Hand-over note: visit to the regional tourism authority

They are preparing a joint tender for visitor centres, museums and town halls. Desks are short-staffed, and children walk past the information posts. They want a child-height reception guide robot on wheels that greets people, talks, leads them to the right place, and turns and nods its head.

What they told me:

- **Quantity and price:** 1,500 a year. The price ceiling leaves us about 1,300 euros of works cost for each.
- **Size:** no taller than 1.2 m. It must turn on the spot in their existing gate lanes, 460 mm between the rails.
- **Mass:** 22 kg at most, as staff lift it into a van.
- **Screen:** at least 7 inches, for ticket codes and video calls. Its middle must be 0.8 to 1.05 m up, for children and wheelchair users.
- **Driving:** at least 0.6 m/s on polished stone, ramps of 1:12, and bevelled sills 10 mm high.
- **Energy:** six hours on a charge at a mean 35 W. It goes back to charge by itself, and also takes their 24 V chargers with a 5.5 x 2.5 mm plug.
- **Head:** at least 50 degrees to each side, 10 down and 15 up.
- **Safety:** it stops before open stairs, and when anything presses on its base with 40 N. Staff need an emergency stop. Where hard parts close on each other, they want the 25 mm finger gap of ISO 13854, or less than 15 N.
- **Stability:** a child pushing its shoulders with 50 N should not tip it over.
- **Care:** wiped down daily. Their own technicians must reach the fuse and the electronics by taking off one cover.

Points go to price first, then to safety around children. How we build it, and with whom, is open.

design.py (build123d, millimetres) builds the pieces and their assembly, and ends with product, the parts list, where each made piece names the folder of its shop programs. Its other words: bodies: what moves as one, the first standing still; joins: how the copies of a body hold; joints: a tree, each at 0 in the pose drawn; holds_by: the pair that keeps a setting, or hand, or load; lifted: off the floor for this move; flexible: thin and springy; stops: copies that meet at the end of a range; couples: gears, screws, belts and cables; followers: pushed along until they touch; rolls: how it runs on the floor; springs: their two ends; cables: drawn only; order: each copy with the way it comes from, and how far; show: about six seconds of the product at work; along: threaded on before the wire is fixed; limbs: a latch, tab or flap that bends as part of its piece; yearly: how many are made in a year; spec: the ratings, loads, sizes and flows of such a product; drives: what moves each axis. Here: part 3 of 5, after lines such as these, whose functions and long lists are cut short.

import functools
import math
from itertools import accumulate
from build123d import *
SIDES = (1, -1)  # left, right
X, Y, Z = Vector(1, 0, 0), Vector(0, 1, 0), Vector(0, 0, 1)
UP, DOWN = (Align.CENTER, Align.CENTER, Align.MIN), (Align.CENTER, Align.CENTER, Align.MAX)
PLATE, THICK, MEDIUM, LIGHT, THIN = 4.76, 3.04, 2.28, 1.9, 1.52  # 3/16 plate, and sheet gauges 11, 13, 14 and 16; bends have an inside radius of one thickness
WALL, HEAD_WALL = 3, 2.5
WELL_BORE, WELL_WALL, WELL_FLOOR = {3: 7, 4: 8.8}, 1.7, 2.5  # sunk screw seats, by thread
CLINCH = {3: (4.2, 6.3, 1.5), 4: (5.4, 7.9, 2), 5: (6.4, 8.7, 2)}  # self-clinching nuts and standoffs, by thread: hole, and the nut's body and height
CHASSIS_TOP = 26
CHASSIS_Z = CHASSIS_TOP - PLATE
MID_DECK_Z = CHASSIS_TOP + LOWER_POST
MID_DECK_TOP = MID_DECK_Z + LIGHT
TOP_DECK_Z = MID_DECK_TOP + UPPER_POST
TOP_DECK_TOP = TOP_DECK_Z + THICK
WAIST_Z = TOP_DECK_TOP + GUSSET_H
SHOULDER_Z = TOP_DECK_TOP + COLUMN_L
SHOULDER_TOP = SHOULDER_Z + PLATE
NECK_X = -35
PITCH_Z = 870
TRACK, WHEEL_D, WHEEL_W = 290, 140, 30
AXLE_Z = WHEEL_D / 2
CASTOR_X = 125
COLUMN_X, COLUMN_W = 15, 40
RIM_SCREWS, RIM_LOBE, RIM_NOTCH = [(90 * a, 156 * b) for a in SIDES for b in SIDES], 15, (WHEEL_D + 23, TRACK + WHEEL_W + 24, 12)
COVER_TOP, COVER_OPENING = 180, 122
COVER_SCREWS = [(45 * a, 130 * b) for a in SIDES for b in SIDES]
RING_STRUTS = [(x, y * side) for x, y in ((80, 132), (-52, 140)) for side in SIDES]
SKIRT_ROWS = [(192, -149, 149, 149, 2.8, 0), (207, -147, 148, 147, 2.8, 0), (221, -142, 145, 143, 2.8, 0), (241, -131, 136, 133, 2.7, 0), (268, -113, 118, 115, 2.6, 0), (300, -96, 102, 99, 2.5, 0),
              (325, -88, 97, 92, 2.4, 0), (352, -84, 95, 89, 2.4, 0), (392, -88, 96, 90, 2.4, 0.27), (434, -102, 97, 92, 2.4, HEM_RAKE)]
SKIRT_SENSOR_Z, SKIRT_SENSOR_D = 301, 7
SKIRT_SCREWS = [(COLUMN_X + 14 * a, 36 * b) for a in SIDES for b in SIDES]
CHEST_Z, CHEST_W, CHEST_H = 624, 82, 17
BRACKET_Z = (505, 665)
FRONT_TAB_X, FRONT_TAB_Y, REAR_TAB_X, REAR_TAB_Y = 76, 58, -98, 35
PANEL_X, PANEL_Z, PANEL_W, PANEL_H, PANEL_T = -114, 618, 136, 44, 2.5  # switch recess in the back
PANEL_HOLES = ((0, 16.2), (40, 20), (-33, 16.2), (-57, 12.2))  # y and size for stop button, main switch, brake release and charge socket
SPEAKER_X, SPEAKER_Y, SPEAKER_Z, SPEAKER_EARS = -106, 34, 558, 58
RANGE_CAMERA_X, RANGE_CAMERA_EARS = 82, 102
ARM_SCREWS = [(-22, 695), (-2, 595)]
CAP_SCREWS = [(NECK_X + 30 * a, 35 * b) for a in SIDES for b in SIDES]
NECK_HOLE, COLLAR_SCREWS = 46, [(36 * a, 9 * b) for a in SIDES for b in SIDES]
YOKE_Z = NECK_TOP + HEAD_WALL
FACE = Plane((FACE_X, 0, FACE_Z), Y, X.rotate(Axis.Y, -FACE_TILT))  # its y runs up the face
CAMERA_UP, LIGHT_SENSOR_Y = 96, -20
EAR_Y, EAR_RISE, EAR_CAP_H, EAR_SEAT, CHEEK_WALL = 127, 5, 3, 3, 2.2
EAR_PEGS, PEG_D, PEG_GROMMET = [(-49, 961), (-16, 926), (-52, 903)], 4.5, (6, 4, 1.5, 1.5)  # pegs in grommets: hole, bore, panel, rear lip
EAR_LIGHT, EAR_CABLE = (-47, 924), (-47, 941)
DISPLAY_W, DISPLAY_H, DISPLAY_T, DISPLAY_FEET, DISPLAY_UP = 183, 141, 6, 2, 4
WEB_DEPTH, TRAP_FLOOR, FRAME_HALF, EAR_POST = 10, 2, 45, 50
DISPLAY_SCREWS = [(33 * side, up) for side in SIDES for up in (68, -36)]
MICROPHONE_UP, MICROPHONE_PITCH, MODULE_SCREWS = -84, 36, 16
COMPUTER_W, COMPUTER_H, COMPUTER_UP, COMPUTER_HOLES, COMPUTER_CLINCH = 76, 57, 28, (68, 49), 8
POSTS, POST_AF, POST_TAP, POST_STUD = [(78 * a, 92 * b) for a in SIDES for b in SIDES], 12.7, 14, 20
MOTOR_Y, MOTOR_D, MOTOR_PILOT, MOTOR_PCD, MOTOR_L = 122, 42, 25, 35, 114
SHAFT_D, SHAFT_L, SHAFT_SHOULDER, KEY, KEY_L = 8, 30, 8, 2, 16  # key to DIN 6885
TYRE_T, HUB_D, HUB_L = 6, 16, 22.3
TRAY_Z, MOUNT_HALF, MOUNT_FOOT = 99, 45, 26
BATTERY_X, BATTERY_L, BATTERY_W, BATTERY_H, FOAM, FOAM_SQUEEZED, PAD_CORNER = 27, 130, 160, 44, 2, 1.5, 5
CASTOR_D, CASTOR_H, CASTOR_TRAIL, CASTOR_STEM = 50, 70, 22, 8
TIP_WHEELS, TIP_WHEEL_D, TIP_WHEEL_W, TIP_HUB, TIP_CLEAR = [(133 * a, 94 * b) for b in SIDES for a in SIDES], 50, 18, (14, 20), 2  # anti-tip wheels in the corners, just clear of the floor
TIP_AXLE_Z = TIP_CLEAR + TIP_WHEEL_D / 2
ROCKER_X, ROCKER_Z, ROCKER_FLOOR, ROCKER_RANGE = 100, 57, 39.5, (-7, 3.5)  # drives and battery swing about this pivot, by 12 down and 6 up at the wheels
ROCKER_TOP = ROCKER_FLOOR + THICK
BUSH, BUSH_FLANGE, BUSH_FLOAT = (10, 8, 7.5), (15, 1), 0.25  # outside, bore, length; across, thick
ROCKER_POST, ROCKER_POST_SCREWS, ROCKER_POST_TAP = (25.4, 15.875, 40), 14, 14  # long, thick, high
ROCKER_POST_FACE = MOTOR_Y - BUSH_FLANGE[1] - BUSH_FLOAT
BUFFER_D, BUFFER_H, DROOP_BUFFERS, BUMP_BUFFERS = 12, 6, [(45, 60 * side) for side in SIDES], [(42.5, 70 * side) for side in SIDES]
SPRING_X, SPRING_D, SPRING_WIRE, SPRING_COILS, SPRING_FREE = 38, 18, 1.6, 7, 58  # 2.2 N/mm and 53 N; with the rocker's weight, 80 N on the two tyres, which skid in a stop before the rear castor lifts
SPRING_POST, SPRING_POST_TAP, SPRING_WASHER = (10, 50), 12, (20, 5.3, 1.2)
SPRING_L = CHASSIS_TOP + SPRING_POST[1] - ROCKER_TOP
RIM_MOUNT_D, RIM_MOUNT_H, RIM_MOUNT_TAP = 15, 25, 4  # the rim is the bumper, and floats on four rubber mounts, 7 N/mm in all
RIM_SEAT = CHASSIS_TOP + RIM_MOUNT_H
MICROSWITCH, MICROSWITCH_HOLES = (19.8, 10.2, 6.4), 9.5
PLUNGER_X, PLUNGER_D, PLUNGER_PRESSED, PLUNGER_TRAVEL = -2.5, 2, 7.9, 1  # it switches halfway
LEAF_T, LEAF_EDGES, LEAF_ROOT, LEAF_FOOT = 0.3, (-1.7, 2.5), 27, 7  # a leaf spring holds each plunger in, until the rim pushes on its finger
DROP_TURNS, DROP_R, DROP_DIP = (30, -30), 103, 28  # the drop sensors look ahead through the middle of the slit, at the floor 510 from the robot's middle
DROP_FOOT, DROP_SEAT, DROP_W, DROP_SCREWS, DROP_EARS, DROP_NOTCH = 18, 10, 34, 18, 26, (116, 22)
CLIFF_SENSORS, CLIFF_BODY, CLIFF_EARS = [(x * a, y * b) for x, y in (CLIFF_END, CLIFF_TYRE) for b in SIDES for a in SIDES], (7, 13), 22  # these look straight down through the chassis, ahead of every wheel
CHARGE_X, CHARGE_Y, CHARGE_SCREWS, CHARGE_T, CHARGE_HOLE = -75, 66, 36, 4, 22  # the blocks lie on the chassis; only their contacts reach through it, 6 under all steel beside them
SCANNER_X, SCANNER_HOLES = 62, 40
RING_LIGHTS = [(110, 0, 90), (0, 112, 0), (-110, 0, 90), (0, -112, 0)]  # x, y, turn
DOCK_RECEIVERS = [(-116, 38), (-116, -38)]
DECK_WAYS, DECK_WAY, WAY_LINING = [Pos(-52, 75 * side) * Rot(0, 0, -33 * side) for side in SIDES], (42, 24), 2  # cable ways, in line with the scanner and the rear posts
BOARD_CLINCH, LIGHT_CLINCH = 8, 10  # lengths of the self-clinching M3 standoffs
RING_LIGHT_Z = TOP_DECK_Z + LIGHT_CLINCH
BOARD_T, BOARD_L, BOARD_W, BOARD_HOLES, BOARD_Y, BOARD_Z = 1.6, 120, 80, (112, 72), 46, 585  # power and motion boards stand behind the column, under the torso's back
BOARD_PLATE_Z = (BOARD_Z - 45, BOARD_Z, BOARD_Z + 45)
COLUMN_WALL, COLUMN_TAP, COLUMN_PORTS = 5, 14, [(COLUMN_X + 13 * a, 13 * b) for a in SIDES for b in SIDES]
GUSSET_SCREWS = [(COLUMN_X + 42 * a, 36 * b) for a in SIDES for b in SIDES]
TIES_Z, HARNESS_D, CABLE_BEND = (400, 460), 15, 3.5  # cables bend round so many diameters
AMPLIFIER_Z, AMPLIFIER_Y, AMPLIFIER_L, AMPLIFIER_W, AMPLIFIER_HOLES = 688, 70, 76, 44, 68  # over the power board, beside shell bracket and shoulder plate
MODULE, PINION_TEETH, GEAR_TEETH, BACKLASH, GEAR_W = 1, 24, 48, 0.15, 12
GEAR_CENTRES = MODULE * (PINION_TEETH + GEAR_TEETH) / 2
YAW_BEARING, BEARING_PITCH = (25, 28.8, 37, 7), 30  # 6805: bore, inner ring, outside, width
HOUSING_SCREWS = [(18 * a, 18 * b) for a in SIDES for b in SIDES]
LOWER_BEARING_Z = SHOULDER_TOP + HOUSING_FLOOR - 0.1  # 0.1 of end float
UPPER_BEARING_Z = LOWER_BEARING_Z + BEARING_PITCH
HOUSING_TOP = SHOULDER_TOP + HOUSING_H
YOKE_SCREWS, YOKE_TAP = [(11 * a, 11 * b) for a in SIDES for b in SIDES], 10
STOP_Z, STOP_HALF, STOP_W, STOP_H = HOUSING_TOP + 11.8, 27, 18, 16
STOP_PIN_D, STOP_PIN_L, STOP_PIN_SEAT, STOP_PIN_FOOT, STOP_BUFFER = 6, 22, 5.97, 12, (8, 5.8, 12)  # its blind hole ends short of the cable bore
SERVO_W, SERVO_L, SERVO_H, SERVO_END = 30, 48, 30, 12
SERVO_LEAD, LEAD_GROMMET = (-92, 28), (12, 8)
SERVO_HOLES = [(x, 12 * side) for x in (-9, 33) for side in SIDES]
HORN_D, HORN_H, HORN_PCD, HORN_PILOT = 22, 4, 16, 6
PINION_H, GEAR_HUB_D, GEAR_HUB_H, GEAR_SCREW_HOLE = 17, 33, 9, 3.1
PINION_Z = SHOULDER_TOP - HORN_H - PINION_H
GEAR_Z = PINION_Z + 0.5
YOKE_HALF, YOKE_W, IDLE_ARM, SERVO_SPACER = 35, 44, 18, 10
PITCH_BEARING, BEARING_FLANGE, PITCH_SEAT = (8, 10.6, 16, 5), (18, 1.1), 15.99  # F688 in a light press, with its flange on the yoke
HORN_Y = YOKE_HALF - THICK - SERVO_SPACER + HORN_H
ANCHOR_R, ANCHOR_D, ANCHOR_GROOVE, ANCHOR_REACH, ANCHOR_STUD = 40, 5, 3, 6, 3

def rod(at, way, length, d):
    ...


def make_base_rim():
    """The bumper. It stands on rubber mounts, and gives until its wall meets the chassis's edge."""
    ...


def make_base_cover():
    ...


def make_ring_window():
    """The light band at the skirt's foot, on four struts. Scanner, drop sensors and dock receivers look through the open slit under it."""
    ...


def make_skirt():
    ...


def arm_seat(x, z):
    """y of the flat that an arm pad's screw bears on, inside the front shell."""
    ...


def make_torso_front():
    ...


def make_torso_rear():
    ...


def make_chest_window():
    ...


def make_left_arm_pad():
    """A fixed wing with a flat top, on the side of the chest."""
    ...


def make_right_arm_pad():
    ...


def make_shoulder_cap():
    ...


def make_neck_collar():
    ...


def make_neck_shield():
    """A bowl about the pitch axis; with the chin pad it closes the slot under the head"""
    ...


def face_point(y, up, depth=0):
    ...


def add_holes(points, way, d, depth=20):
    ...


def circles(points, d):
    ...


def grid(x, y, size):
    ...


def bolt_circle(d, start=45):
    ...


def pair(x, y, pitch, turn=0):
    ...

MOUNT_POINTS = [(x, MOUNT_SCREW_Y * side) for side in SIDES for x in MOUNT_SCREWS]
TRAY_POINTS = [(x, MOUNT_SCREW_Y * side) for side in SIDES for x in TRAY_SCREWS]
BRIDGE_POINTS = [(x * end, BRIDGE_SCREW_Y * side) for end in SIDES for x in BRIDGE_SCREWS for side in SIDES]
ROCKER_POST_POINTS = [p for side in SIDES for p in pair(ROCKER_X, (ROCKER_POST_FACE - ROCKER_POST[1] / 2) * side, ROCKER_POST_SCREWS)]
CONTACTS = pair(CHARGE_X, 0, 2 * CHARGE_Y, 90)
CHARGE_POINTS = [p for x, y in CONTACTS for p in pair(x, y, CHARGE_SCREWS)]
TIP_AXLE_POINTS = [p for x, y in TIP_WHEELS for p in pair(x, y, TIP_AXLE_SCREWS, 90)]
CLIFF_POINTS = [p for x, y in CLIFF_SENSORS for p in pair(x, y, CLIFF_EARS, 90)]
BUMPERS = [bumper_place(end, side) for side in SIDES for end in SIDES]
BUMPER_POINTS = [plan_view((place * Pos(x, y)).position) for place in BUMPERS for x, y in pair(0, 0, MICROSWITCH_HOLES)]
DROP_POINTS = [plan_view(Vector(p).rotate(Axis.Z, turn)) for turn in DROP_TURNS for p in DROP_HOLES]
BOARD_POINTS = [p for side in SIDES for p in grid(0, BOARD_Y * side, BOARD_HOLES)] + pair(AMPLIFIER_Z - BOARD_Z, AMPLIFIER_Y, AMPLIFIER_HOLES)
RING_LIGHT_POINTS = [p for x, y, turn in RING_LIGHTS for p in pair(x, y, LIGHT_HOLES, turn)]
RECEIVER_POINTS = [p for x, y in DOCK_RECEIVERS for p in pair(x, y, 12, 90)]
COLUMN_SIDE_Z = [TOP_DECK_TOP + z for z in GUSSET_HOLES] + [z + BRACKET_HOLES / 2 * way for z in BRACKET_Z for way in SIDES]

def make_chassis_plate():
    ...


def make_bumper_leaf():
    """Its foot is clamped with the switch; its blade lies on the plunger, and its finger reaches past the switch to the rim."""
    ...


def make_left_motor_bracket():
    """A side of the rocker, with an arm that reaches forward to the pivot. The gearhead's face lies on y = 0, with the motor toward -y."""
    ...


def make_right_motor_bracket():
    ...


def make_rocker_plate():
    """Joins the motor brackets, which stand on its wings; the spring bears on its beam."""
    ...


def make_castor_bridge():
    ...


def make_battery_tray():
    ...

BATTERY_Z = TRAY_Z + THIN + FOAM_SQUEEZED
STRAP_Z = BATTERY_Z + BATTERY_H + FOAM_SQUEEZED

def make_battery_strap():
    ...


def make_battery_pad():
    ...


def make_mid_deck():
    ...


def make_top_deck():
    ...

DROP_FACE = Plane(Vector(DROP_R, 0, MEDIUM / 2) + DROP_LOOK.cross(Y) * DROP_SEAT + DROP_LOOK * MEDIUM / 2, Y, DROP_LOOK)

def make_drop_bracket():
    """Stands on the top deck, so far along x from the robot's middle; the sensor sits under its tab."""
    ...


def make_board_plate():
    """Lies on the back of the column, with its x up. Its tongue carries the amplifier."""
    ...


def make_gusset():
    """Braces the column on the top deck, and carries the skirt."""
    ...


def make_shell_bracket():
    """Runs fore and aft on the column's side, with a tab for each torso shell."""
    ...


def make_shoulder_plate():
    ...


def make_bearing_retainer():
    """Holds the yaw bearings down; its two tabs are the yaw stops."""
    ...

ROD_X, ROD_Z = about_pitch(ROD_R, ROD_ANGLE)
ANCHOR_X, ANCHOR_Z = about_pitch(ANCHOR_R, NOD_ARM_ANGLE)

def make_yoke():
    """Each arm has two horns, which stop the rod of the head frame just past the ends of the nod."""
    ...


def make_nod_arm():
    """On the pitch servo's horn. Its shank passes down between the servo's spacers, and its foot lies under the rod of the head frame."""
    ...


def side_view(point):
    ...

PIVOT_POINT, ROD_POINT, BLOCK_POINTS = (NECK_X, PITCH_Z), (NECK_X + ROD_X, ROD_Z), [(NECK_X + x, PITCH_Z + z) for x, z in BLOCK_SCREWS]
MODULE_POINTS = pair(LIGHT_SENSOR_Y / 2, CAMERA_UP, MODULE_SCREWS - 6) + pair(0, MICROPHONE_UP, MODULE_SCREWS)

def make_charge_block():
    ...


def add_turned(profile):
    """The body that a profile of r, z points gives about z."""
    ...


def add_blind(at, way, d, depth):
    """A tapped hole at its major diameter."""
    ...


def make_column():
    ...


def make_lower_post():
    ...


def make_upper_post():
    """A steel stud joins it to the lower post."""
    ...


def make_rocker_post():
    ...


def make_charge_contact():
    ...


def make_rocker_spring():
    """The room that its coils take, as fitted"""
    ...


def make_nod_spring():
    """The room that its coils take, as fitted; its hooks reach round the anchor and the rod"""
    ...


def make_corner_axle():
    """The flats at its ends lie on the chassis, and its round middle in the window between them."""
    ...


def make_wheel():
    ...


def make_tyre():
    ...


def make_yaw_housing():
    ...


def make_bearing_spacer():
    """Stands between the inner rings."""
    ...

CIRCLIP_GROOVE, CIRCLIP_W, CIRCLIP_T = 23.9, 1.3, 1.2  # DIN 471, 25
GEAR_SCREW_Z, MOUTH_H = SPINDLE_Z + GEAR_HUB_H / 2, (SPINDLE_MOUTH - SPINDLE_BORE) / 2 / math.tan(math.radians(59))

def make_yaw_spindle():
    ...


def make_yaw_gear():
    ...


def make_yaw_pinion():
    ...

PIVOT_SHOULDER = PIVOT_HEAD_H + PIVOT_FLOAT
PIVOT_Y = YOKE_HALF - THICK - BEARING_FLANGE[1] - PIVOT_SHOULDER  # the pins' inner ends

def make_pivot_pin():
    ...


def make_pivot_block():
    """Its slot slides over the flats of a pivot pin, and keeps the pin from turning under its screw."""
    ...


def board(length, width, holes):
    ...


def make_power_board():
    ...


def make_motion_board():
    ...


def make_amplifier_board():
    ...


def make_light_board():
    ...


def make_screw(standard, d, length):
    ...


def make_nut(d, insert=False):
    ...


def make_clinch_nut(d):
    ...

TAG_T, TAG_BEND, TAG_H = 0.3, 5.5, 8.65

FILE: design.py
def make_solder_tag():
    with BuildPart() as tag:
        with BuildSketch():
            Circle(3.5)
            Rectangle(TAG_BEND, 3.5, align=(Align.MIN, Align.CENTER))
            Circle(2.15, mode=Mode.SUBTRACT)
        extrude(amount=TAG_T)
        with BuildSketch(Plane.YZ.offset(TAG_BEND)):
            Rectangle(3.5, TAG_H - 1.75, align=(Align.CENTER, Align.MIN))
            with Locations((0, TAG_H - 1.75)):
                Circle(1.75)
                Circle(0.8, mode=Mode.SUBTRACT)
        extrude(amount=TAG_T / 2, both=True)
    return tag.part


def make_sleeve(outside, bore, length):
    """Washers, spacers and the rings of plain ball bearings."""
    with BuildPart() as sleeve:
        Cylinder(outside / 2, length, align=UP)
        Cylinder(bore / 2, length, align=UP, mode=Mode.SUBTRACT)
    return sleeve.part


def make_grommet(hole, bore, panel, barb):
    """The panel lies under z = 0, between the flange and the barb."""
    r, flange = hole / 2, 1.5
    with BuildPart() as grommet:
        add_turned([(bore / 2, flange), (r + 1, flange), (r + flange, 1), (r + flange, 0), (r, 0), (r, -panel), (r + barb, -panel), (r + barb, -panel - 0.4), (r - 0.3, -panel - flange), (bore / 2, -panel - flange)])
    return grommet.part


def make_oval_grommet(length, width, panel):
    """For a slot of that size in a panel under z = 0."""
    with BuildPart() as grommet:
        for z, high, more in ((0, 1.5, 2), (-panel, panel, 0), (-panel - 1.5, 1.5, 0.6)):
            with BuildSketch(Plane.XY.offset(z)):
                SlotOverall(length + 2 * more, width + 2 * more)
                SlotOverall(length - 2 * WAY_LINING, width - 2 * WAY_LINING, mode=Mode.SUBTRACT)
            extrude(amount=high)
    return grommet.part


ROD_TAP = 10


def make_round_standoff(outside, length, d, depth):
    with BuildPart() as bar:
        Cylinder(outside / 2, length)
        for side in SIDES:
            add_blind((0, 0, length / 2 * side), -Z * side, d, depth)
    return bar.part


def make_standoff(length, depth):
    with BuildPart() as standoff:
        with BuildSketch():
            RegularPolygon(5.5 / 2, 6, major_radius=False)
        extrude(amount=length)
        Cylinder(1.5, 6, align=DOWN)
        add_blind((0, 0, length), -Z, 3, depth)
    return standoff.part


def make_flanged_outer_ring():
    with BuildPart() as ring:
        Cylinder(BEARING_FLANGE[0] / 2, BEARING_FLANGE[1], align=UP)
        Cylinder(PITCH_BEARING[2] / 2, PITCH_BEARING[3], align=UP)
        Cylinder(PITCH_BEARING[1] / 2 + 0.2, PITCH_BEARING[3], align=UP, mode=Mode.SUBTRACT)
    return ring.part


def make_set_screw(d, length):
    with BuildPart() as screw:
        Cylinder(d / 2, length, align=DOWN)
        chamfer(screw.edges().sort_by(Axis.Z)[0], 0.12 * d)
        with BuildSketch():
            RegularPolygon(d / 4, 6, major_radius=False)
        extrude(amount=-d, mode=Mode.SUBTRACT)
    return screw.part


SHOULDER_L, SHOULDER_NECK, SHOULDER_THREAD = 10, 2.5, 11  # ISO 7379, 8 x 10


def make_shoulder_screw():
    r, top = BUSH[1] / 2 - 0.01, SHOULDER_L + 5.5
    with BuildPart() as screw:
        add_turned([(0, -SHOULDER_THREAD), (2.4, -SHOULDER_THREAD), (3, 0.6 - SHOULDER_THREAD), (3, -SHOULDER_NECK), (2.3, -SHOULDER_NECK), (2.3, 0), (r - 0.25, 0), (r, 0.25), (r, SHOULDER_L), (6.5, SHOULDER_L), (6.5, top - 0.5), (6, top), (0, top)])
        with BuildSketch(Plane.XY.offset(top)):
            RegularPolygon(2, 6, major_radius=False)
        extrude(amount=-3.3, mode=Mode.SUBTRACT)
    return screw.part


def make_bush():
    """Its flange bears on z = 0."""
    (outside, bore, length), (flange, thick) = BUSH, BUSH_FLANGE
    r, end = bore / 2 + 0.02, thick - length
    with BuildPart() as bush:
        add_turned([(r, end), (outside / 2 - 0.3, end), (outside / 2, end + 0.5), (outside / 2, 0), (flange / 2, 0), (flange / 2, thick), (r + 0.3, thick), (r, thick - 0.3)])
    return bush.part


def make_buffer():
    with BuildPart() as buffer:
        Cone(0.42 * BUFFER_D, BUFFER_D / 2, BUFFER_H, align=DOWN)
    return buffer.part


def make_rim_mount_plate():
    with BuildPart() as plate:
        add_turned([(2, 0), (RIM_MOUNT_D / 2, 0), (RIM_MOUNT_D / 2, 1), (2.8, 1), (2.8, RIM_MOUNT_TAP + 0.6), (0, RIM_MOUNT_TAP + 0.6), (0, RIM_MOUNT_TAP), (2, RIM_MOUNT_TAP)])
    return plate.part


def make_rim_mount_rubber():
    r, deep = RIM_MOUNT_D / 2, RIM_MOUNT_TAP + 0.6
    foot = [(0, deep), (2.8, deep), (2.8, 1), (r, 1)]
    with BuildPart() as rubber:
        add_turned(foot + [(x, RIM_MOUNT_H - z) for x, z in foot[::-1]])
    return rubber.part


TERMINALS, TERMINAL_END, TERMINAL_W, PLUNGER_L = (-8, 0.8, 8), -9.3, 3.2, 2.8  # common, normally open, normally closed


def make_microswitch_case():
    """The middle between its screws is the origin; the plunger points to +y."""
    with BuildPart() as case:
        with Locations((0, 2.2)):
            Box(*MICROSWITCH)
        with Locations(*[(x, TERMINAL_END) for x in TERMINALS]):
            Box(0.5, 6.4, TERMINAL_W, align=(Align.CENTER, Align.MIN, Align.CENTER))
        add(rod((PLUNGER_X, PLUNGER_PRESSED, 0), -Y, PLUNGER_L, PLUNGER_D + 0.1), mode=Mode.SUBTRACT)
        add_holes(pair(0, 0, MICROSWITCH_HOLES), Z, 2.35)
    return case.part


def make_microswitch_plunger():
    with BuildPart() as plunger:
        add(rod((PLUNGER_X, PLUNGER_PRESSED, 0), -Y, PLUNGER_L, PLUNGER_D))
        fillet(plunger.edges().group_by(Axis.Y)[-1], PLUNGER_D / 5)
    return plunger.part


def make_circlip():
    inner = CIRCLIP_GROOVE / 2
    with BuildPart() as clip:
        with BuildSketch():
            with Locations((0, 0.6)):
                Circle(inner + 2.4)
            with Locations((0, -inner - 1)):
                RectangleRounded(12.2, 5, 1.5)
            Circle(inner, mode=Mode.SUBTRACT)
            Rectangle(4.2, 2 * inner, align=(Align.CENTER, Align.MAX), mode=Mode.SUBTRACT)
            circles(pair(0, -inner - 1.7, 8.2), 2)
        extrude(amount=CIRCLIP_T)
    return clip.part


def make_stop_pin():
    with BuildPart() as pin:
        Cylinder(STOP_PIN_D / 2, STOP_PIN_L, align=UP)
        chamfer(pin.edges().filter_by(GeomType.CIRCLE), 0.6)
    return pin.part


KEY_AT, KEY_DEPTH, SHAFT_TAP, MOTOR_PLUG_AT = 19, 1.2, 12, MOTOR_L - 7


def make_key():
    with BuildPart() as key:
        with BuildSketch():
            SlotOverall(KEY_L, KEY)
        extrude(amount=KEY)
    return key.part


def make_gearmotor():
    """Gearhead, motor and encoder cap, behind the face at z = 0."""
    r = MOTOR_D / 2
    with BuildPart() as motor:
        add_turned([(0, -8), (6.2, -8), (6.2, 2), (MOTOR_PILOT / 2, 2), (MOTOR_PILOT / 2, 0), (r, 0), (r, -42), (r - 0.5, -42), (r - 0.5, 14 - MOTOR_L), (r - 2, 14 - MOTOR_L), (r - 2, -MOTOR_L), (0, -MOTOR_L)])
        with Locations((r - 3, 0, -MOTOR_PLUG_AT)):
            Box(8, 16, 7, align=(Align.MIN, Align.CENTER, Align.CENTER))  # keyed socket
        add([rod((x, y, 0), -Z, 8, 4) for x, y in bolt_circle(MOTOR_PCD)], mode=Mode.SUBTRACT)
    return motor.part


def make_gearmotor_shaft():
    with BuildPart() as shaft:
        add_turned([(0, -7.8), (6, -7.8), (6, SHAFT_SHOULDER), (SHAFT_D / 2 - 0.01, SHAFT_SHOULDER), (SHAFT_D / 2 - 0.01, SHAFT_L - 0.4), (SHAFT_D / 2 - 0.4, SHAFT_L), (0, SHAFT_L)])
        add_blind((0, 0, SHAFT_L), -Z, 4, SHAFT_TAP)
        with BuildSketch(Plane((SHAFT_D / 2 - KEY_DEPTH, 0, KEY_AT), Z, X)):
            SlotOverall(KEY_L, KEY)
        extrude(amount=KEY, mode=Mode.SUBTRACT)
    return shaft.part


CASTOR_AXLE = Pos(CASTOR_TRAIL, 0, CASTOR_D / 2 - CASTOR_H) * Rot(90, 0, 0)


def make_castor_head():
    with BuildPart() as head:
        add_turned([(0, 15), (3, 15), (CASTOR_STEM / 2, 14), (CASTOR_STEM / 2, 0), (16, 0), (18, -2), (18, -4), (6, -4), (6, -6.4), (8.5, -6.4), (8.5, -8.4), (0, -8.4)])
    return head.part


def make_castor_fork():
    with BuildPart() as fork:
        with BuildSketch(Plane.XY.offset(-4.2)):
            Circle(18)
            Rectangle(25.2, 26)
            Circle(6.1, mode=Mode.SUBTRACT)
        extrude(amount=-2)
        for side in SIDES:
            with BuildSketch(Plane.XZ.offset(12 * side)):
                with Locations((0, -5.2)):
                    Rectangle(25.2, 2)
                with Locations(side_view(CASTOR_AXLE.position)):
                    Circle(7.8)
                make_hull()
            extrude(amount=1, both=True)
        with Locations(CASTOR_AXLE):
            Cylinder(5.1, 30.8)
            Cylinder(5.1, 22, mode=Mode.SUBTRACT)
            Cylinder(3, 22)
    return fork.part


def make_castor_wheel():
    with BuildPart() as wheel:
        with Locations(CASTOR_AXLE):
            Cylinder(CASTOR_D / 2, 18)
            fillet(wheel.edges().filter_by(GeomType.CIRCLE), 3.6)
            Cylinder(18.5, 18, mode=Mode.SUBTRACT)
            Cylinder(18.5, 9)
            Cylinder(6.9, 21.6)
            Cylinder(3.1, 22, mode=Mode.SUBTRACT)
    return wheel.part


def make_corner_wheel():
    centre = 0.37 * TIP_WHEEL_D
    with BuildPart() as wheel:
        Cylinder(TIP_WHEEL_D / 2, TIP_WHEEL_W)
        fillet(wheel.edges().filter_by(GeomType.CIRCLE), TIP_WHEEL_W / 5)
        Cylinder(centre, TIP_WHEEL_W, mode=Mode.SUBTRACT)
        Cylinder(centre, TIP_WHEEL_W / 2)
        Cylinder(TIP_HUB[0] / 2, TIP_HUB[1])
        Hole(4.05)
    return wheel.part


def make_spring_anchor():
    """Its shoulder bears on z = 0, and the spring's hook lies in its groove."""
    r, groove, top = ANCHOR_D / 2, ANCHOR_GROOVE / 2, ANCHOR_REACH + 2.5
    with BuildPart() as anchor:
        add_turned([(0, -ANCHOR_STUD), (1.5, -ANCHOR_STUD), (1.5, 0), (r, 0), (r, ANCHOR_REACH - 1), (groove, ANCHOR_REACH - 0.5), (groove, ANCHOR_REACH + 0.5), (r, ANCHOR_REACH + 1), (r, top), (0, top)])
        with Locations((0, 0, top)):
            Box(ANCHOR_D, 0.8, 1, align=DOWN, mode=Mode.SUBTRACT)  # driver slot
    return anchor.part


SERVO_PLUG = (21, SERVO_W / 2 + 3, -SERVO_H / 2)


def make_servo_case():
    with BuildPart() as case:
        with BuildSketch():
            with Locations((SERVO_L / 2 - SERVO_END, 0)):
                RectangleRounded(SERVO_L, SERVO_W, 3)
        extrude(amount=-SERVO_H)
        with Locations(SERVO_PLUG):
            Box(10, 4, 6, align=(Align.CENTER, Align.MAX, Align.CENTER))  # keyed socket
        add([rod((0, 0, 0), -Z, 6, 8.2), *(rod((x, y, 0), -Z, 6, 3) for x, y in SERVO_HOLES)], mode=Mode.SUBTRACT)
    return case.part

def make_servo_horn():
    pilot = HORN_PILOT / 2 - 0.02
    with BuildPart() as horn:
        add_turned([(0, -5.8), (4, -5.8), (4, 0.3), (HORN_D / 2, 0.3), (HORN_D / 2, HORN_H), (pilot, HORN_H), (pilot, HORN_H + 1.2), (pilot - 0.3, HORN_H + 1.5), (0, HORN_H + 1.5)])
        add_holes(bolt_circle(HORN_PCD), Z, 2.5)
    return horn.part


BATTERY_PLUG = (BATTERY_X - BATTERY_L / 2 - 4, 20, BATTERY_Z + 32)


def make_battery():
    with BuildPart() as battery:
        with Locations((BATTERY_X, 0, BATTERY_Z)):
            Box(BATTERY_L, BATTERY_W, BATTERY_H, align=UP)
        fillet(battery.edges(), 3)
        with Locations(BATTERY_PLUG):
            Box(5, 16, 8, align=(Align.MIN, Align.CENTER, Align.CENTER))  # keyed socket
    return battery.part


DROP_PLUG, CLIFF_PLUG, SCANNER_PLUG, RECEIVER_PLUG, SPEAKER_PLUG = (0, 7, 2.5), (0, 0, 7), (-37, 0, 8), (7, 0, -6), (-16, 0, -13)


def make_drop_sensor():
    """Its ears bear on z = 0, and it looks along z."""
    with BuildPart() as sensor:
        with BuildSketch():
            SlotOverall(DROP_EARS + 7, 7)
            circles(pair(0, 0, DROP_EARS), 3.2)
        extrude(amount=1.5)
        Box(19, 8, 6, align=UP)
        with Locations(DROP_PLUG):
            Box(7, 3, 3, align=(Align.CENTER, Align.MAX, Align.CENTER))  # keyed socket
        add_holes([(x, y, 6) for x, y in pair(0, 0, 10)], Z, 3.5, 1)  # lenses
    return sensor.part


def make_cliff_sensor():
    """Its ears bear on z = 0, and it looks down from the chassis's underside."""
    with BuildPart() as sensor:
        with BuildSketch():
            SlotOverall(CLIFF_EARS + 7, 7, rotation=90)
            circles(pair(0, 0, CLIFF_EARS, 90), 3.2)
        extrude(amount=1.5)
        with BuildSketch():
            RectangleRounded(*CLIFF_BODY, 1.5)
        extrude(amount=4.5, both=True)
        with Locations(CLIFF_PLUG):
            Box(3, 7, 3, align=DOWN)  # keyed socket
        add_holes([(x, y, -4.5) for x, y in pair(0, 0, 6, 90)], Z, 3.5, 1)  # lenses
    return sensor.part


def make_laser_scanner():
    """Its beam leaves 27 above its foot."""
    with BuildPart() as scanner:
        add_turned([(0, 0), (35, 0), (35, 16), (30, 20), (29, 33), (27, 35), (0, 35)])
        with Locations(SCANNER_PLUG):
            Box(6, 10, 6, align=(Align.MIN, Align.CENTER, Align.CENTER))  # keyed socket
        add([rod((x, y, 0), Z, 6, 3) for x, y in grid(0, 0, (SCANNER_HOLES, SCANNER_HOLES))], mode=Mode.SUBTRACT)
    return scanner.part


def make_dock_receiver():
    """It ends above the scanner's beam."""
    with BuildPart() as receiver:
        Box(10, 20, 12.5, align=DOWN)
        add(rod((-4, 0, -10), -X, 3, 4.5))  # lens
        with Locations(RECEIVER_PLUG):
            Box(3, 7, 4, align=(Align.MAX, Align.CENTER, Align.CENTER))  # keyed socket
        add([rod((x, y, 0), -Z, 6, 3) for x, y in pair(0, 0, 12, 90)], mode=Mode.SUBTRACT)
    return receiver.part


def make_presence_sensor():
    with BuildPart() as sensor:
        add_turned([(0, 0), (SKIRT_SENSOR_D / 2 - 0.4, 0), (SKIRT_SENSOR_D / 2, -0.4), (SKIRT_SENSOR_D / 2, -5), (4.5, -5), (4.5, -18), (0, -18)])
    return sensor.part


def make_range_camera():
    """Its ears bear on z = 0, and it looks along z."""
    with BuildPart() as camera:
        with BuildSketch():
            SlotOverall(RANGE_CAMERA_EARS + 8, 8)
            circles(pair(0, 0, RANGE_CAMERA_EARS), 3.2)
        extrude(amount=-2)
        with BuildSketch():
            RectangleRounded(90, 25, 8)
        extrude(amount=12, both=True)
        add_holes([(x, 0, 12) for x in (-25, 0, 25)], Z, 9, 2)  # projector and two lenses
    return camera.part


def make_speaker():
    """Its ears bear on z = 0, and it sounds along z."""
    with BuildPart() as speaker:
        with BuildSketch():
            SlotOverall(SPEAKER_EARS + 7, 7)
            circles(pair(0, 0, SPEAKER_EARS), 3.2)
        extrude(amount=-2)
        with BuildSketch(Plane.XY.offset(-2)):
            RectangleRounded(50, 34, 4)
        extrude(amount=8, both=True)
        with BuildSketch(Plane.XY.offset(6)):
            SlotOverall(42, 28)  # cone
        extrude(amount=-2, mode=Mode.SUBTRACT)
        with Locations(SPEAKER_PLUG):
            Box(5, 7, 4, align=UP)  # keyed socket
    return speaker.part


def make_display():
    with BuildPart() as display:
        with Locations((0, DISPLAY_UP, DISPLAY_FEET)):
            Box(DISPLAY_W, DISPLAY_H, DISPLAY_T - DISPLAY_FEET, align=UP)
        add([rod((x, y, 0), Z, DISPLAY_FEET, 7) for x, y in DISPLAY_SCREWS])
        add([rod((x, y, 0), Z, 4.5, 3) for x, y in DISPLAY_SCREWS], mode=Mode.SUBTRACT)
    return display.part


def make_camera_module():
    with BuildPart() as camera:
        with Locations((LIGHT_SENSOR_Y / 2, CAMERA_UP)):
            Box(29, 10, 4.8, align=UP)
        add([rod((0, CAMERA_UP, 0), Z, WEB_DEPTH - 1.1, 6), rod((LIGHT_SENSOR_Y, CAMERA_UP, 0), Z, WEB_DEPTH - 2, 3)])
        add([rod((x, y, 0), Z, 4.4, 3) for x, y in MODULE_POINTS[:2]], mode=Mode.SUBTRACT)
    return camera.part


def make_microphone_array():
    with BuildPart() as array:
        with Locations((0, MICROPHONE_UP)):
            Box(MICROPHONE_PITCH + 8, 10, 4.8, align=UP)
        add([rod((x, y, 0), Z, WEB_DEPTH - 2.9, 4) for x, y in pair(0, MICROPHONE_UP, MICROPHONE_PITCH)])
        add([rod((x, y, 0), Z, 4.4, 3) for x, y in MODULE_POINTS[2:]], mode=Mode.SUBTRACT)
    return array.part


def make_computer():
    """Its board lies on z = 0, with a finned sink and a row of sockets along each long edge."""
    with BuildPart() as computer:
        add(board(COMPUTER_W, COMPUTER_H, grid(0, 0, COMPUTER_HOLES)))
        with GridLocations(0, COMPUTER_H - 7, 1, 2):
            Box(56, 7, 8, align=UP)
        Box(50, 36, 5, align=UP)
        with GridLocations(6, 0, 9, 1):
            Box(2, 36, 16, align=UP)
    return computer.part


def make_cable_tie():
    with BuildPart() as tie:
        with BuildSketch():
            with Locations((COLUMN_X - HARNESS_D / 2, 0)):
                RectangleRounded(COLUMN_W + HARNESS_D + 2.4, COLUMN_W + 2.4, 4.2)
                RectangleRounded(COLUMN_W + HARNESS_D, COLUMN_W, 3, mode=Mode.SUBTRACT)
            with Locations((COLUMN_X, COLUMN_W / 2 + 3.5)):
                Rectangle(7, 5)  # ratchet head
        extrude(amount=4.8)
    return tie.part


STOP_TRAVEL, SWITCH_TIP = 4, 10
RELEASE_TRAVEL, RELEASE_THREAD, RELEASE_TABS = 2.5, 15, [(x, y, -33) for x, y in grid(0, 0, (6, 8))]


def make_stop_button_body():
    with BuildPart() as body:
        add_turned([(0, 0), (6.7, 0), (6.7, 5), (9, 5), (10, 4), (10, 0), (8, 0), (8, -9.5), (0, -9.5)])
    return body.part


def make_stop_button_head():
    with BuildPart() as head:
        with Locations((0, 0, 13)):
            Cylinder(15, 14, align=UP)
        fillet(head.edges().group_by(Axis.Z)[-1], 7)
        add(rod((0, 0, STOP_TRAVEL + 0.2), Z, 10, 13.1))
    return head.part


def make_stop_button_contacts():
    with BuildPart() as contacts:
        with BuildSketch(Plane.XY.offset(-9.5)):
            RectangleRounded(20, 20, 2)
        extrude(amount=-6)
        with Locations((0, 0, -15.5)):
            Box(17.3, 17.8, 12.5, align=DOWN)
        with Locations((0, 0, -28)):
            with GridLocations(8.8, 13.3, 2, 2):
                Box(2.8, 0.5, 6, align=DOWN)
    return contacts.part


def make_main_switch_body():
    r = 9.85
    with BuildPart() as body:
        add_turned([(0, -14), (r, -14), (r, 0), (11.5, 0), (11.5, 1), (10.5, 2), (0, 2)])
        with BuildSketch(Plane.XZ):  # sprung wings behind the panel
            for side in SIDES:
                Polygon(*[(x * side, z) for x, z in ((r - 1, -PANEL_T), (r + 0.1, -PANEL_T), (r + 0.8, -PANEL_T - 0.4), (r - 0.2, -13), (r - 1, -13))][::side], align=None)
        extrude(amount=2.5, both=True)
        Sphere(8.5, mode=Mode.SUBTRACT)
        with Locations(*[(0, 3.5 * side, -14) for side in SIDES]):
            Box(4.8, 0.8, 8, align=DOWN)
    return body.part


def make_main_switch_rocker():
    with BuildPart() as rocker:
        Sphere(8.3)
        split(bisect_by=Plane.XY.offset(-4), keep=Keep.TOP)
        split(bisect_by=Plane((0, 0, 2.6), z_dir=Z.rotate(Axis.X, SWITCH_TIP)), keep=Keep.BOTTOM)
    return rocker.part


def make_release_button_body():
    with BuildPart() as body:
        add_turned([(0, -26), (7, -26), (7, -RELEASE_THREAD), (8, -RELEASE_THREAD), (8, 0), (9, 0), (9, 1.2), (8.2, 2), (6.1, 2), (6.1, -0.6 - RELEASE_TRAVEL), (0, -0.6 - RELEASE_TRAVEL)])
        with Locations(*RELEASE_TABS):
            Box(2.8, 0.5, 7, align=UP)
    return body.part


def make_release_button():
    with BuildPart() as button:
        add(rod((0, 0, -0.5), Z, 2.8, 12))
        fillet(button.edges().sort_by(Axis.Z)[-1], 0.25)
    return button.part


def make_charge_socket():
    with BuildPart() as socket:
        add_turned([(0, -14), (6, -14), (6, 0), (6.9, 0), (6.9, 1.5), (6.4, 2), (3.15, 2), (3.15, -8), (1.2, -8), (1.2, 1), (0, 1)])
        with Locations(*[(0, y, -14) for y in (-4, 0, 4)]):
            Box(2.2, 0.4, 4.5, align=DOWN)
    return socket.part


def make_panel_nut(across_flats, d, high):
    with BuildPart() as nut:
        with BuildSketch(Plane.XY.offset(-PANEL_T)):
            RegularPolygon(across_flats / 2, 6, major_radius=False)
            Circle(d / 2, mode=Mode.SUBTRACT)
        extrude(amount=-high)
    return nut.part


# ---------------------------------------------------------------- assembly

def on(point, way=Z, along=None):
    """The place whose z runs along way."""
    return Location(Plane(point, x_dir=along, z_dir=way))


def level(points, z, way=Z):
    return [on((x, y, z), way) for x, y in points]


def on_face(points, depth, way=1):
    return [on(face_point(y, up, depth), FACE.z_dir * way) for y, up in points]


def flanks(points, y):
    """Places on the left, then on the right, that look outward."""
    return [on((x, y * side, z), Y * side, X) for side in SIDES for x, z in points]


AXLES = [on((0, MOTOR_Y * side, AXLE_Z), Y * side, -X) for side in SIDES]
CASTORS = [Pos(CASTOR_X * side, 0, CASTOR_H) * Rot(0, 0, 180) for side in SIDES]
ROCKER_PIVOT = [(ROCKER_X, ROCKER_Z)]
DROP_BRACKETS = [Pos(0, 0, TOP_DECK_TOP) * Rot(0, 0, turn) for turn in DROP_TURNS]
DROP_SENSORS = [bracket * DROP_FACE.location for bracket in DROP_BRACKETS]
BOARD_PLATE = on((COLUMN_X - COLUMN_W / 2, 0, BOARD_Z), -X, Z)
POWER_BOARD, MOTION_BOARD = (BOARD_PLATE * Pos(0, BOARD_Y * side, BOARD_CLINCH) for side in SIDES)
AMPLIFIER = BOARD_PLATE * Pos(AMPLIFIER_Z - BOARD_Z, AMPLIFIER_Y, BOARD_CLINCH)
RING_LIGHT_PLACES = [Pos(x, y, RING_LIGHT_Z) * Rot(0, 0, math.degrees(math.atan2(y, x)) + 90) for x, y, _ in RING_LIGHTS]  # they light the white inside of the skirt, and that the band
EAR_LIGHT_PLACES = [on((EAR_LIGHT[0], (EAR_Y - EAR_SEAT) * side, EAR_LIGHT[1]), Y * side, -X * side) for side in SIDES]
SKIRT_SENSOR = on((SKIRT_ROWS[5][2] - 0.5, 0, SKIRT_SENSOR_Z), X)
RANGE_CAMERA = on((RANGE_CAMERA_X, 0, CHEST_Z), X, Y)
SPEAKERS = [on((SPEAKER_X, SPEAKER_Y * side, SPEAKER_Z), -X, Z) for side in SIDES]
STOP_BUTTON, MAIN_SWITCH, BRAKE_RELEASE, CHARGE_SOCKET = (on((PANEL_X, y, PANEL_Z), -X, -Y) for y, _ in PANEL_HOLES)
NECK = Pos(NECK_X, 0, 0)
PINION_X = NECK_X - GEAR_CENTRES
YAW_SERVO, PITCH_SERVO = on((PINION_X, 0, SHOULDER_TOP), -Z, -X), on((NECK_X, HORN_Y - HORN_H, PITCH_Z), Y, Z)
ANCHOR = Vector(NECK_X + ANCHOR_X, HORN_Y, ANCHOR_Z)
NOD_SPRING = on(ANCHOR - Y * ANCHOR_REACH, Vector(ROD_X - ANCHOR_X, 0, ROD_Z - ANCHOR_Z)) * Pos(0, 0, ANCHOR_D / 2)
PIVOTS = flanks([PIVOT_POINT], PIVOT_Y)
WEB = FACE.offset(-WEB_DEPTH).location
COMPUTER = on(face_point(0, COMPUTER_UP, WEB_DEPTH + COMPUTER_CLINCH), -FACE.z_dir, -Y)

if __name__ == "__main__":
    m3x5, m3x6, m3x8, m3x10, m3x18 = (make_screw("ISO7045", 3, length) for length in (5, 6, 8, 10, 18))
    m4x6, m4x8, m4x10 = (make_screw("ISO7380", 4, length) for length in (6, 8, 10))
    m5x10, m5x12, m5x16 = (make_screw("ISO7380", 5, length) for length in (10, 12, 16))
    tapping, tapping_long = (make_screw("TAPPING", 2.9, length) for length in (9.5, 13))
    clinch_m3, clinch_m4, clinch_m5 = (make_clinch_nut(d) for d in (3, 4, 5))
    washer, board_standoff = make_sleeve(12, 4.3, 1), make_sleeve(CLINCH[3][0], 3, BOARD_CLINCH)
    wheel, tyre, motor, motor_shaft, key = make_wheel(), make_tyre(), make_gearmotor(), make_gearmotor_shaft(), make_key()
    castor_head, castor_fork, castor_wheel, castor_bridge = make_castor_head(), make_castor_fork(), make_castor_wheel(), make_castor_bridge()
    rocker_post, bush, shoulder_screw, buffer = make_rocker_post(), make_bush(), make_shoulder_screw(), make_buffer()
    mount_plate, mount_rubber, switch_case, switch_plunger, leaf = make_rim_mount_plate(), make_rim_mount_rubber(), make_microswitch_case(), make_microswitch_plunger(), make_bumper_leaf()
    corner_wheel, corner_axle, cliff_sensor = make_corner_wheel(), make_corner_axle(), make_cliff_sensor()
    lower_post, upper_post, gusset, shell_bracket, battery_pad, cable_tie = make_lower_post(), make_upper_post(), make_gusset(), make_shell_bracket(), make_battery_pad(), make_cable_tie()
    drop_sensor, drop_bracket, charge_block, contact = make_drop_sensor(), make_drop_bracket(), make_charge_block(), make_charge_contact()
    receiver, light_board, speaker = make_dock_receiver(), make_light_board(), make_speaker()
    servo_case, servo_horn, pivot_pin, pivot_block, ear_post = make_servo_case(), make_servo_horn(), make_pivot_pin(), make_pivot_block(), make_standoff(EAR_POST, 6)
    yaw_inner, yaw_outer = make_sleeve(YAW_BEARING[1], YAW_BEARING[0], YAW_BEARING[3]), make_sleeve(YAW_BEARING[2], YAW_BEARING[1] + 0.5, YAW_BEARING[3])
    pitch_inner, pitch_outer = make_sleeve(PITCH_BEARING[1], PITCH_BEARING[0], PITCH_BEARING[3]), make_flanged_outer_ring()
    peg_grommet, hub = make_grommet(*PEG_GROMMET), Pos(0, 0, TRACK / 2 - MOTOR_Y)
    assembly = Compound(children=[
        Pos(0, 0, CHASSIS_Z) * make_chassis_plate(),  # Chassis plate
        Pos(0, 0, ROCKER_FLOOR) * make_rocker_plate(),  # Rocker plate
        Pos(0, MOTOR_Y, 0) * make_left_motor_bracket(),  # Left motor bracket
        Pos(0, -MOTOR_Y, 0) * make_right_motor_bracket(),  # Right motor bracket
        *[p * clinch_m5 for p in level(MOUNT_POINTS, ROCKER_TOP + THICK)],  # Motor bracket nut
        *[p * clinch_m4 for p in level(TRAY_POINTS, TRAY_Z - THICK, -Z)],  # Strap nut
        *[p * m5x10 for p in level(MOUNT_POINTS, ROCKER_FLOOR, -Z)],  # Motor bracket screw with thread lock
        *[axle * motor for axle in AXLES],  # Gearmotor
        *[axle * motor_shaft for axle in AXLES],  # Gearmotor shaft
        *[axle * Pos(x, y, THICK) * m4x8 for axle in AXLES for x, y in bolt_circle(MOTOR_PCD)],  # Gearmotor screw with thread lock
        *[axle * on((SHAFT_D / 2 - KEY_DEPTH, 0, KEY_AT), X, Z) * key for axle in AXLES],  # Wheel key
        *[axle * hub * wheel for axle in AXLES],  # Wheel
        *[axle * hub * tyre for axle in AXLES],  # Tyre
        *[axle * Pos(0, 0, SHAFT_SHOULDER + HUB_L) * washer for axle in AXLES],  # Wheel washer
        *[axle * Pos(0, 0, SHAFT_SHOULDER + HUB_L + 1) * m4x10 for axle in AXLES],  # Wheel screw with thread lock
        *[p * Rot(180, 0, 0) * bush for p in flanks(ROCKER_PIVOT, MOTOR_Y)],  # Rocker bush
        *[Pos(ROCKER_X, (ROCKER_POST_FACE - ROCKER_POST[1] / 2) * side, CHASSIS_TOP) * rocker_post for side in SIDES],  # Rocker post
        *[p * shoulder_screw for p in flanks(ROCKER_PIVOT, ROCKER_POST_FACE)],  # Rocker screw with thread lock
        *[p * m5x16 for p in level(ROCKER_POST_POINTS, CHASSIS_Z, -Z)],  # Rocker post screw with thread lock
        *[p * buffer for p in level(DROOP_BUFFERS, CHASSIS_TOP, -Z) + level(BUMP_BUFFERS, MID_DECK_Z)],  # Rocker buffer
        Pos(SPRING_X, 0, CHASSIS_TOP + SPRING_POST[1] / 2) * make_round_standoff(*SPRING_POST, 5, SPRING_POST_TAP),  # Spring post
        Pos(SPRING_X, 0, ROCKER_TOP) * make_rocker_spring(),  # Rocker spring
        Pos(SPRING_X, 0, ROCKER_TOP + SPRING_L) * make_sleeve(*SPRING_WASHER),  # Spring washer
        *[p * m5x12 for p in (on((SPRING_X, 0, CHASSIS_Z), -Z), on((SPRING_X, 0, ROCKER_TOP + SPRING_L + SPRING_WASHER[2])))],  # Spring screw with thread lock
        *[Rot(0, 0, turn) * castor_bridge for turn in (0, 180)],  # Castor bridge
        *[p * m4x8 for p in level(BRIDGE_POINTS, CHASSIS_TOP + MEDIUM)],  # Bridge screw with thread lock
        *[castor * castor_head for castor in CASTORS],  # Castor head
        *[castor * castor_fork for castor in CASTORS],  # Castor fork
        *[castor * castor_wheel for castor in CASTORS],  # Castor wheel
        *[castor * Pos(0, 0, MEDIUM) * make_nut(8, True) for castor in CASTORS],  # Castor nut
        *[on((x, y, TIP_AXLE_Z), -Z, Y) * corner_axle for x, y in TIP_WHEELS],  # Corner axle
        *[on((x, y, TIP_AXLE_Z), Y) * corner_wheel for x, y in TIP_WHEELS],  # Corner wheel
        *[p * m4x10 for p in level(TIP_AXLE_POINTS, CHASSIS_Z, -Z)],  # Corner axle screw with thread lock
        *[p * cliff_sensor for p in level(CLIFF_SENSORS, CHASSIS_TOP)],  # Cliff sensor
        *[p * m3x6 for p in level(CLIFF_POINTS, CHASSIS_TOP + 1.5)],  # Cliff sensor screw
        *[p * switch_case for p in BUMPERS],  # Bumper switch
        *[p * switch_plunger for p in BUMPERS],  # Bumper switch plunger
        *[p * leaf for p in BUMPERS],  # Bumper leaf
        *[p * make_screw("ISO7045", 2, 10) for p in level(BUMPER_POINTS, CHASSIS_TOP + MICROSWITCH[2] + LEAF_T)],  # Bumper switch screw with thread lock
        *[p * mount_plate for p in level(RIM_SCREWS, CHASSIS_TOP) + level(RIM_SCREWS, RIM_SEAT, -Z)],  # Rim mount plate
        *[p * mount_rubber for p in level(RIM_SCREWS, CHASSIS_TOP)],  # Rim mount rubber
        *[p * m4x8 for p in level(RIM_SCREWS, CHASSIS_Z, -Z)],  # Rim mount screw with thread lock
        *[p * charge_block for p in level(CONTACTS, CHASSIS_TOP)],  # Charge block
        *[p * m4x8 for p in level(CHARGE_POINTS, CHASSIS_TOP + CHARGE_T)],  # Charge block screw
        *[p * contact for p in level(CONTACTS, CHASSIS_TOP, -Z)],  # Charge contact
        *[Pos(x, y, CHASSIS_TOP + CHARGE_T) * make_solder_tag() for x, y in CONTACTS],  # Charge tag
        *[p * make_nut(4, True) for p in level(CONTACTS, CHASSIS_TOP + CHARGE_T + TAG_T)],  # Charge contact nut
        make_battery_tray(),  # Battery tray
        *[Pos(x, 0, z) * battery_pad for x, z in ((BATTERY_X - 32, TRAY_Z + THIN), (BATTERY_X + 32, TRAY_Z + THIN), (MOUNT_HALF - 30, STRAP_Z - FOAM))],  # Battery pad
        make_battery(),  # Battery
        make_battery_strap(),  # Battery strap
        *[p * m4x10 for p in level(TRAY_POINTS, TRAY_Z + 2 * THIN)],  # Battery strap screw with thread lock
        *[p * lower_post for p in level(POSTS, CHASSIS_TOP)],  # Lower post
        *[p * m5x16 for p in level(POSTS, CHASSIS_Z, -Z)],  # Lower post screw
        Pos(0, 0, MID_DECK_Z) * make_mid_deck(),  # Mid deck
        *[p * clinch_m4 for p in level(COVER_SCREWS, MID_DECK_Z, -Z)],  # Cover nut
        *[Pos(0, 0, MID_DECK_TOP) * way * make_oval_grommet(*DECK_WAY, LIGHT) for way in DECK_WAYS],  # Mid deck grommet
        Pos(SCANNER_X, 0, MID_DECK_TOP) * make_laser_scanner(),  # Laser scanner
        *[p * m3x6 for p in level(grid(SCANNER_X, 0, (SCANNER_HOLES, SCANNER_HOLES)), MID_DECK_Z, -Z)],  # Scanner screw
        *[p * make_set_screw(5, POST_STUD) for p in level(POSTS, MID_DECK_TOP + (POST_STUD - LIGHT) / 2)],  # Post stud with thread lock
        *[p * upper_post for p in level(POSTS, MID_DECK_TOP)],  # Upper post
        make_base_rim(),  # Base rim
        *[p * m4x6 for p in level(RIM_SCREWS, RIM_SEAT + WELL_FLOOR)],  # Rim screw with nylon patch
        make_base_cover(),  # Base cover
        *[p * m4x8 for p in level(COVER_SCREWS, MID_DECK_TOP + WELL_FLOOR)],  # Cover screw
        make_ring_window(),  # Ring window
        *[p * tapping for p in level(RING_STRUTS, COVER_TOP - WALL, -Z)],  # Ring screw
        Pos(0, 0, TOP_DECK_Z) * make_top_deck(),  # Top deck
        *[Pos(0, 0, TOP_DECK_TOP) * way * make_oval_grommet(*DECK_WAY, THICK) for way in DECK_WAYS],  # Top deck grommet
        *[p * m5x12 for p in level(POSTS, TOP_DECK_TOP)],  # Top deck screw
        *[p * make_sleeve(CLINCH[3][0], 3, LIGHT_CLINCH) for p in level(RING_LIGHT_POINTS, TOP_DECK_Z)],  # Light standoff
        *[p * light_board for p in RING_LIGHT_PLACES + EAR_LIGHT_PLACES],  # Light board
        *[p * m3x6 for p in level(RING_LIGHT_POINTS, RING_LIGHT_Z + BOARD_T)],  # Ring light screw
        *[p * receiver for p in level(DOCK_RECEIVERS, TOP_DECK_Z)],  # Dock receiver
        *[p * m3x8 for p in level(RECEIVER_POINTS, TOP_DECK_TOP)],  # Receiver screw
        *[p * drop_bracket for p in DROP_BRACKETS],  # Drop bracket
        *[p * m3x6 for p in level(DROP_POINTS, TOP_DECK_TOP + MEDIUM)],  # Drop bracket screw
        *[p * drop_sensor for p in DROP_SENSORS],  # Drop sensor
        *[place * p * m3x5 for place in DROP_SENSORS for p in level(pair(0, 0, DROP_EARS), 1.5)],  # Drop sensor screw
        Pos(COLUMN_X, 0, TOP_DECK_TOP) * make_column(),  # Column
        *[p * m5x12 for p in level(COLUMN_PORTS, TOP_DECK_Z, -Z)],  # Column foot screw
        *[Pos(COLUMN_X, 0, TOP_DECK_TOP) * Rot(0, 0, turn) * gusset for turn in (0, 180)],  # Gusset
        *[p * clinch_m4 for p in level(GUSSET_SCREWS, TOP_DECK_TOP + LIGHT) + level(SKIRT_SCREWS, WAIST_Z - LIGHT, -Z)],  # Gusset nut
        *[p * m4x8 for p in level(GUSSET_SCREWS, TOP_DECK_Z, -Z)],  # Gusset foot screw
        *[p * m4x8 for p in flanks([(COLUMN_X, z) for z in COLUMN_SIDE_Z[:2]], COLUMN_W / 2 + LIGHT)],  # Gusset screw
        make_skirt(),  # Skirt
        SKIRT_SENSOR * make_presence_sensor(),  # Presence sensor
        *[p * m4x8 for p in level(SKIRT_SCREWS, WAIST_Z + WALL)],  # Skirt screw
        *[Pos(0, 0, z) * Rot(turn, 0, 0) * shell_bracket for turn in (0, 180) for z in BRACKET_Z],  # Shell bracket
        *[on((REAR_TAB_X + LIGHT, REAR_TAB_Y * side, z), X) * clinch_m4 for side in SIDES for z in BRACKET_Z],  # Shell bracket nut
        *[p * m4x8 for p in flanks([(COLUMN_X, z) for z in COLUMN_SIDE_Z[2:]], COLUMN_W / 2 + LIGHT)],  # Shell bracket screw
        *[Pos(0, 0, z) * cable_tie for z in TIES_Z],  # Cable tie
        BOARD_PLATE * make_board_plate(),  # Board plate
        *[BOARD_PLATE * p * board_standoff for p in level(BOARD_POINTS, 0)],  # Board standoff
        *[BOARD_PLATE * Pos(z - BOARD_Z, 0, MEDIUM) * m4x8 for z in BOARD_PLATE_Z],  # Board plate screw
        POWER_BOARD * make_power_board(),  # Power board
        MOTION_BOARD * make_motion_board(),  # Motion board
        *[BOARD_PLATE * p * m3x6 for p in level(BOARD_POINTS, BOARD_CLINCH + BOARD_T)],  # Board screw
        AMPLIFIER * make_amplifier_board(),  # Amplifier board
        Pos(0, 0, SHOULDER_Z) * make_shoulder_plate(),  # Shoulder plate
        Pos(*SERVO_LEAD, SHOULDER_TOP) * make_grommet(*LEAD_GROMMET, PLATE, 0.5),  # Lead grommet
        *[p * m5x16 for p in level(COLUMN_PORTS, SHOULDER_TOP)],  # Shoulder plate screw
        NECK * Pos(0, 0, SHOULDER_TOP) * make_yaw_housing(),  # Yaw housing
        *[NECK * Pos(0, 0, z) * yaw_outer for z in (LOWER_BEARING_Z, UPPER_BEARING_Z)],  # Yaw bearing outer ring
        *[NECK * Pos(0, 0, z) * yaw_inner for z in (LOWER_BEARING_Z, UPPER_BEARING_Z)],  # Yaw bearing inner ring
        NECK * Pos(0, 0, LOWER_BEARING_Z + YAW_BEARING[3]) * make_bearing_spacer(),  # Bearing spacer
        NECK * Pos(0, 0, HOUSING_TOP) * make_bearing_retainer(),  # Bearing retainer
        *[NECK * p * make_screw("ISO4762", 4, 50) for p in level(HOUSING_SCREWS, HOUSING_TOP + THICK)],  # Housing screw
        NECK * make_yaw_spindle(),  # Yaw spindle
        NECK * Pos(0, 0, LOWER_BEARING_Z - CIRCLIP_T) * make_circlip(),  # Spindle circlip
        NECK * on((STOP_PIN_FOOT, 0, STOP_Z), X) * make_stop_pin(),  # Yaw stop pin
        NECK * on((STOP_PIN_FOOT + STOP_PIN_L - STOP_BUFFER[2], 0, STOP_Z), X) * make_sleeve(*STOP_BUFFER),  # Yaw stop buffer
        NECK * Pos(0, 0, GEAR_Z) * make_yaw_gear(),  # Yaw gear

        *[p * m3x8 for p in flanks([(NECK_X, GEAR_SCREW_Z)], GEAR_HUB_D / 2)],  # Gear screw with thread lock
        Pos(PINION_X, 0, PINION_Z) * Rot(0, 0, -180 / PINION_TEETH) * make_yaw_pinion(),  # Yaw pinion
        *[YAW_SERVO * p * make_screw("ISO4762", 2.5, 20) for p in level(bolt_circle(HORN_PCD), HORN_H + PINION_H)],  # Pinion screw with thread lock
        *[p * servo_case for p in (YAW_SERVO, PITCH_SERVO)],  # Servo
        *[p * servo_horn for p in (YAW_SERVO, PITCH_SERVO)],  # Servo horn
        *[YAW_SERVO * p * m3x10 for p in level(SERVO_HOLES, PLATE)],  # Yaw servo screw with thread lock
        make_torso_front(),  # Torso front
        *[on((FRONT_TAB_X - LIGHT, FRONT_TAB_Y * side, z), -X) * tapping_long for side in SIDES for z in BRACKET_Z],  # Torso front screw
        make_chest_window(),  # Chest window
        RANGE_CAMERA * make_range_camera(),  # Range camera
        *[RANGE_CAMERA * p * tapping for p in level(pair(0, 0, RANGE_CAMERA_EARS), -2, -Z)],  # Range camera screw
        make_left_arm_pad(),  # Left arm pad
        make_right_arm_pad(),  # Right arm pad
        *[on((x, arm_seat(x, z) * side, z), -Y * side) * tapping_long for side in SIDES for x, z in ARM_SCREWS],  # Arm pad screw
        make_torso_rear(),  # Torso rear
        *[on((REAR_TAB_X - WELL_FLOOR, REAR_TAB_Y * side, z), -X) * m4x8 for side in SIDES for z in BRACKET_Z],  # Torso rear screw
        *[p * speaker for p in SPEAKERS],  # Speaker
        *[place * p * tapping for place in SPEAKERS for p in level(pair(0, 0, SPEAKER_EARS), -2, -Z)],  # Speaker screw
        STOP_BUTTON * make_stop_button_body(),  # Emergency stop body
        STOP_BUTTON * make_stop_button_head(),  # Emergency stop head
        STOP_BUTTON * Pos(0, 0, -PANEL_T - 4) * make_sleeve(20, 16, 4),  # Emergency stop nut
        STOP_BUTTON * make_stop_button_contacts(),  # Emergency stop contacts
        MAIN_SWITCH * make_main_switch_body(),  # Main switch body
        MAIN_SWITCH * make_main_switch_rocker(),  # Main switch rocker
        BRAKE_RELEASE * make_release_button_body(),  # Brake release body
        BRAKE_RELEASE * make_release_button(),  # Brake release button
        BRAKE_RELEASE * make_panel_nut(18, 16, 3),  # Brake release nut
        CHARGE_SOCKET * make_charge_socket(),  # Charge socket
        CHARGE_SOCKET * make_panel_nut(14, 12, 4.3),  # Charge socket nut
        make_shoulder_cap(),  # Shoulder cap
        *[p * m4x8 for p in level(CAP_SCREWS, SHOULDER_TOP + WELL_FLOOR)],  # Cap screw
        NECK * make_neck_collar(),  # Neck collar
        NECK * make_neck_shield(),  # Neck shield
        NECK * make_yoke(),  # Yoke
        *[NECK * p * tapping_long for p in level(COLLAR_SCREWS, YOKE_Z + THICK)],  # Collar screw
        *[NECK * p * m4x10 for p in level(YOKE_SCREWS, YOKE_Z + THICK)],  # Yoke screw with thread lock
        *[p * Pos(0, 0, PIVOT_SHOULDER) * pitch_outer for p in PIVOTS],  # Pitch bearing outer ring
        *[p * Pos(0, 0, PIVOT_SHOULDER) * pitch_inner for p in PIVOTS],  # Pitch bearing inner ring
        *[p * pivot_pin for p in PIVOTS],  # Pivot pin
        on((NECK_X, HORN_Y + LIGHT, PITCH_Z), -Y, X) * make_nod_arm(),  # Nod arm
        *[PITCH_SERVO * p * make_screw("ISO4762", 2.5, 5) for p in level(bolt_circle(HORN_PCD), HORN_H + LIGHT)],  # Horn screw with thread lock
        on(ANCHOR, -Y) * make_spring_anchor(),  # Spring anchor with thread lock
        NOD_SPRING * make_nod_spring(),  # Nod spring
        *[PITCH_SERVO * p * make_sleeve(6, 3.2, SERVO_SPACER) for p in level(SERVO_HOLES, 0)],  # Servo spacer
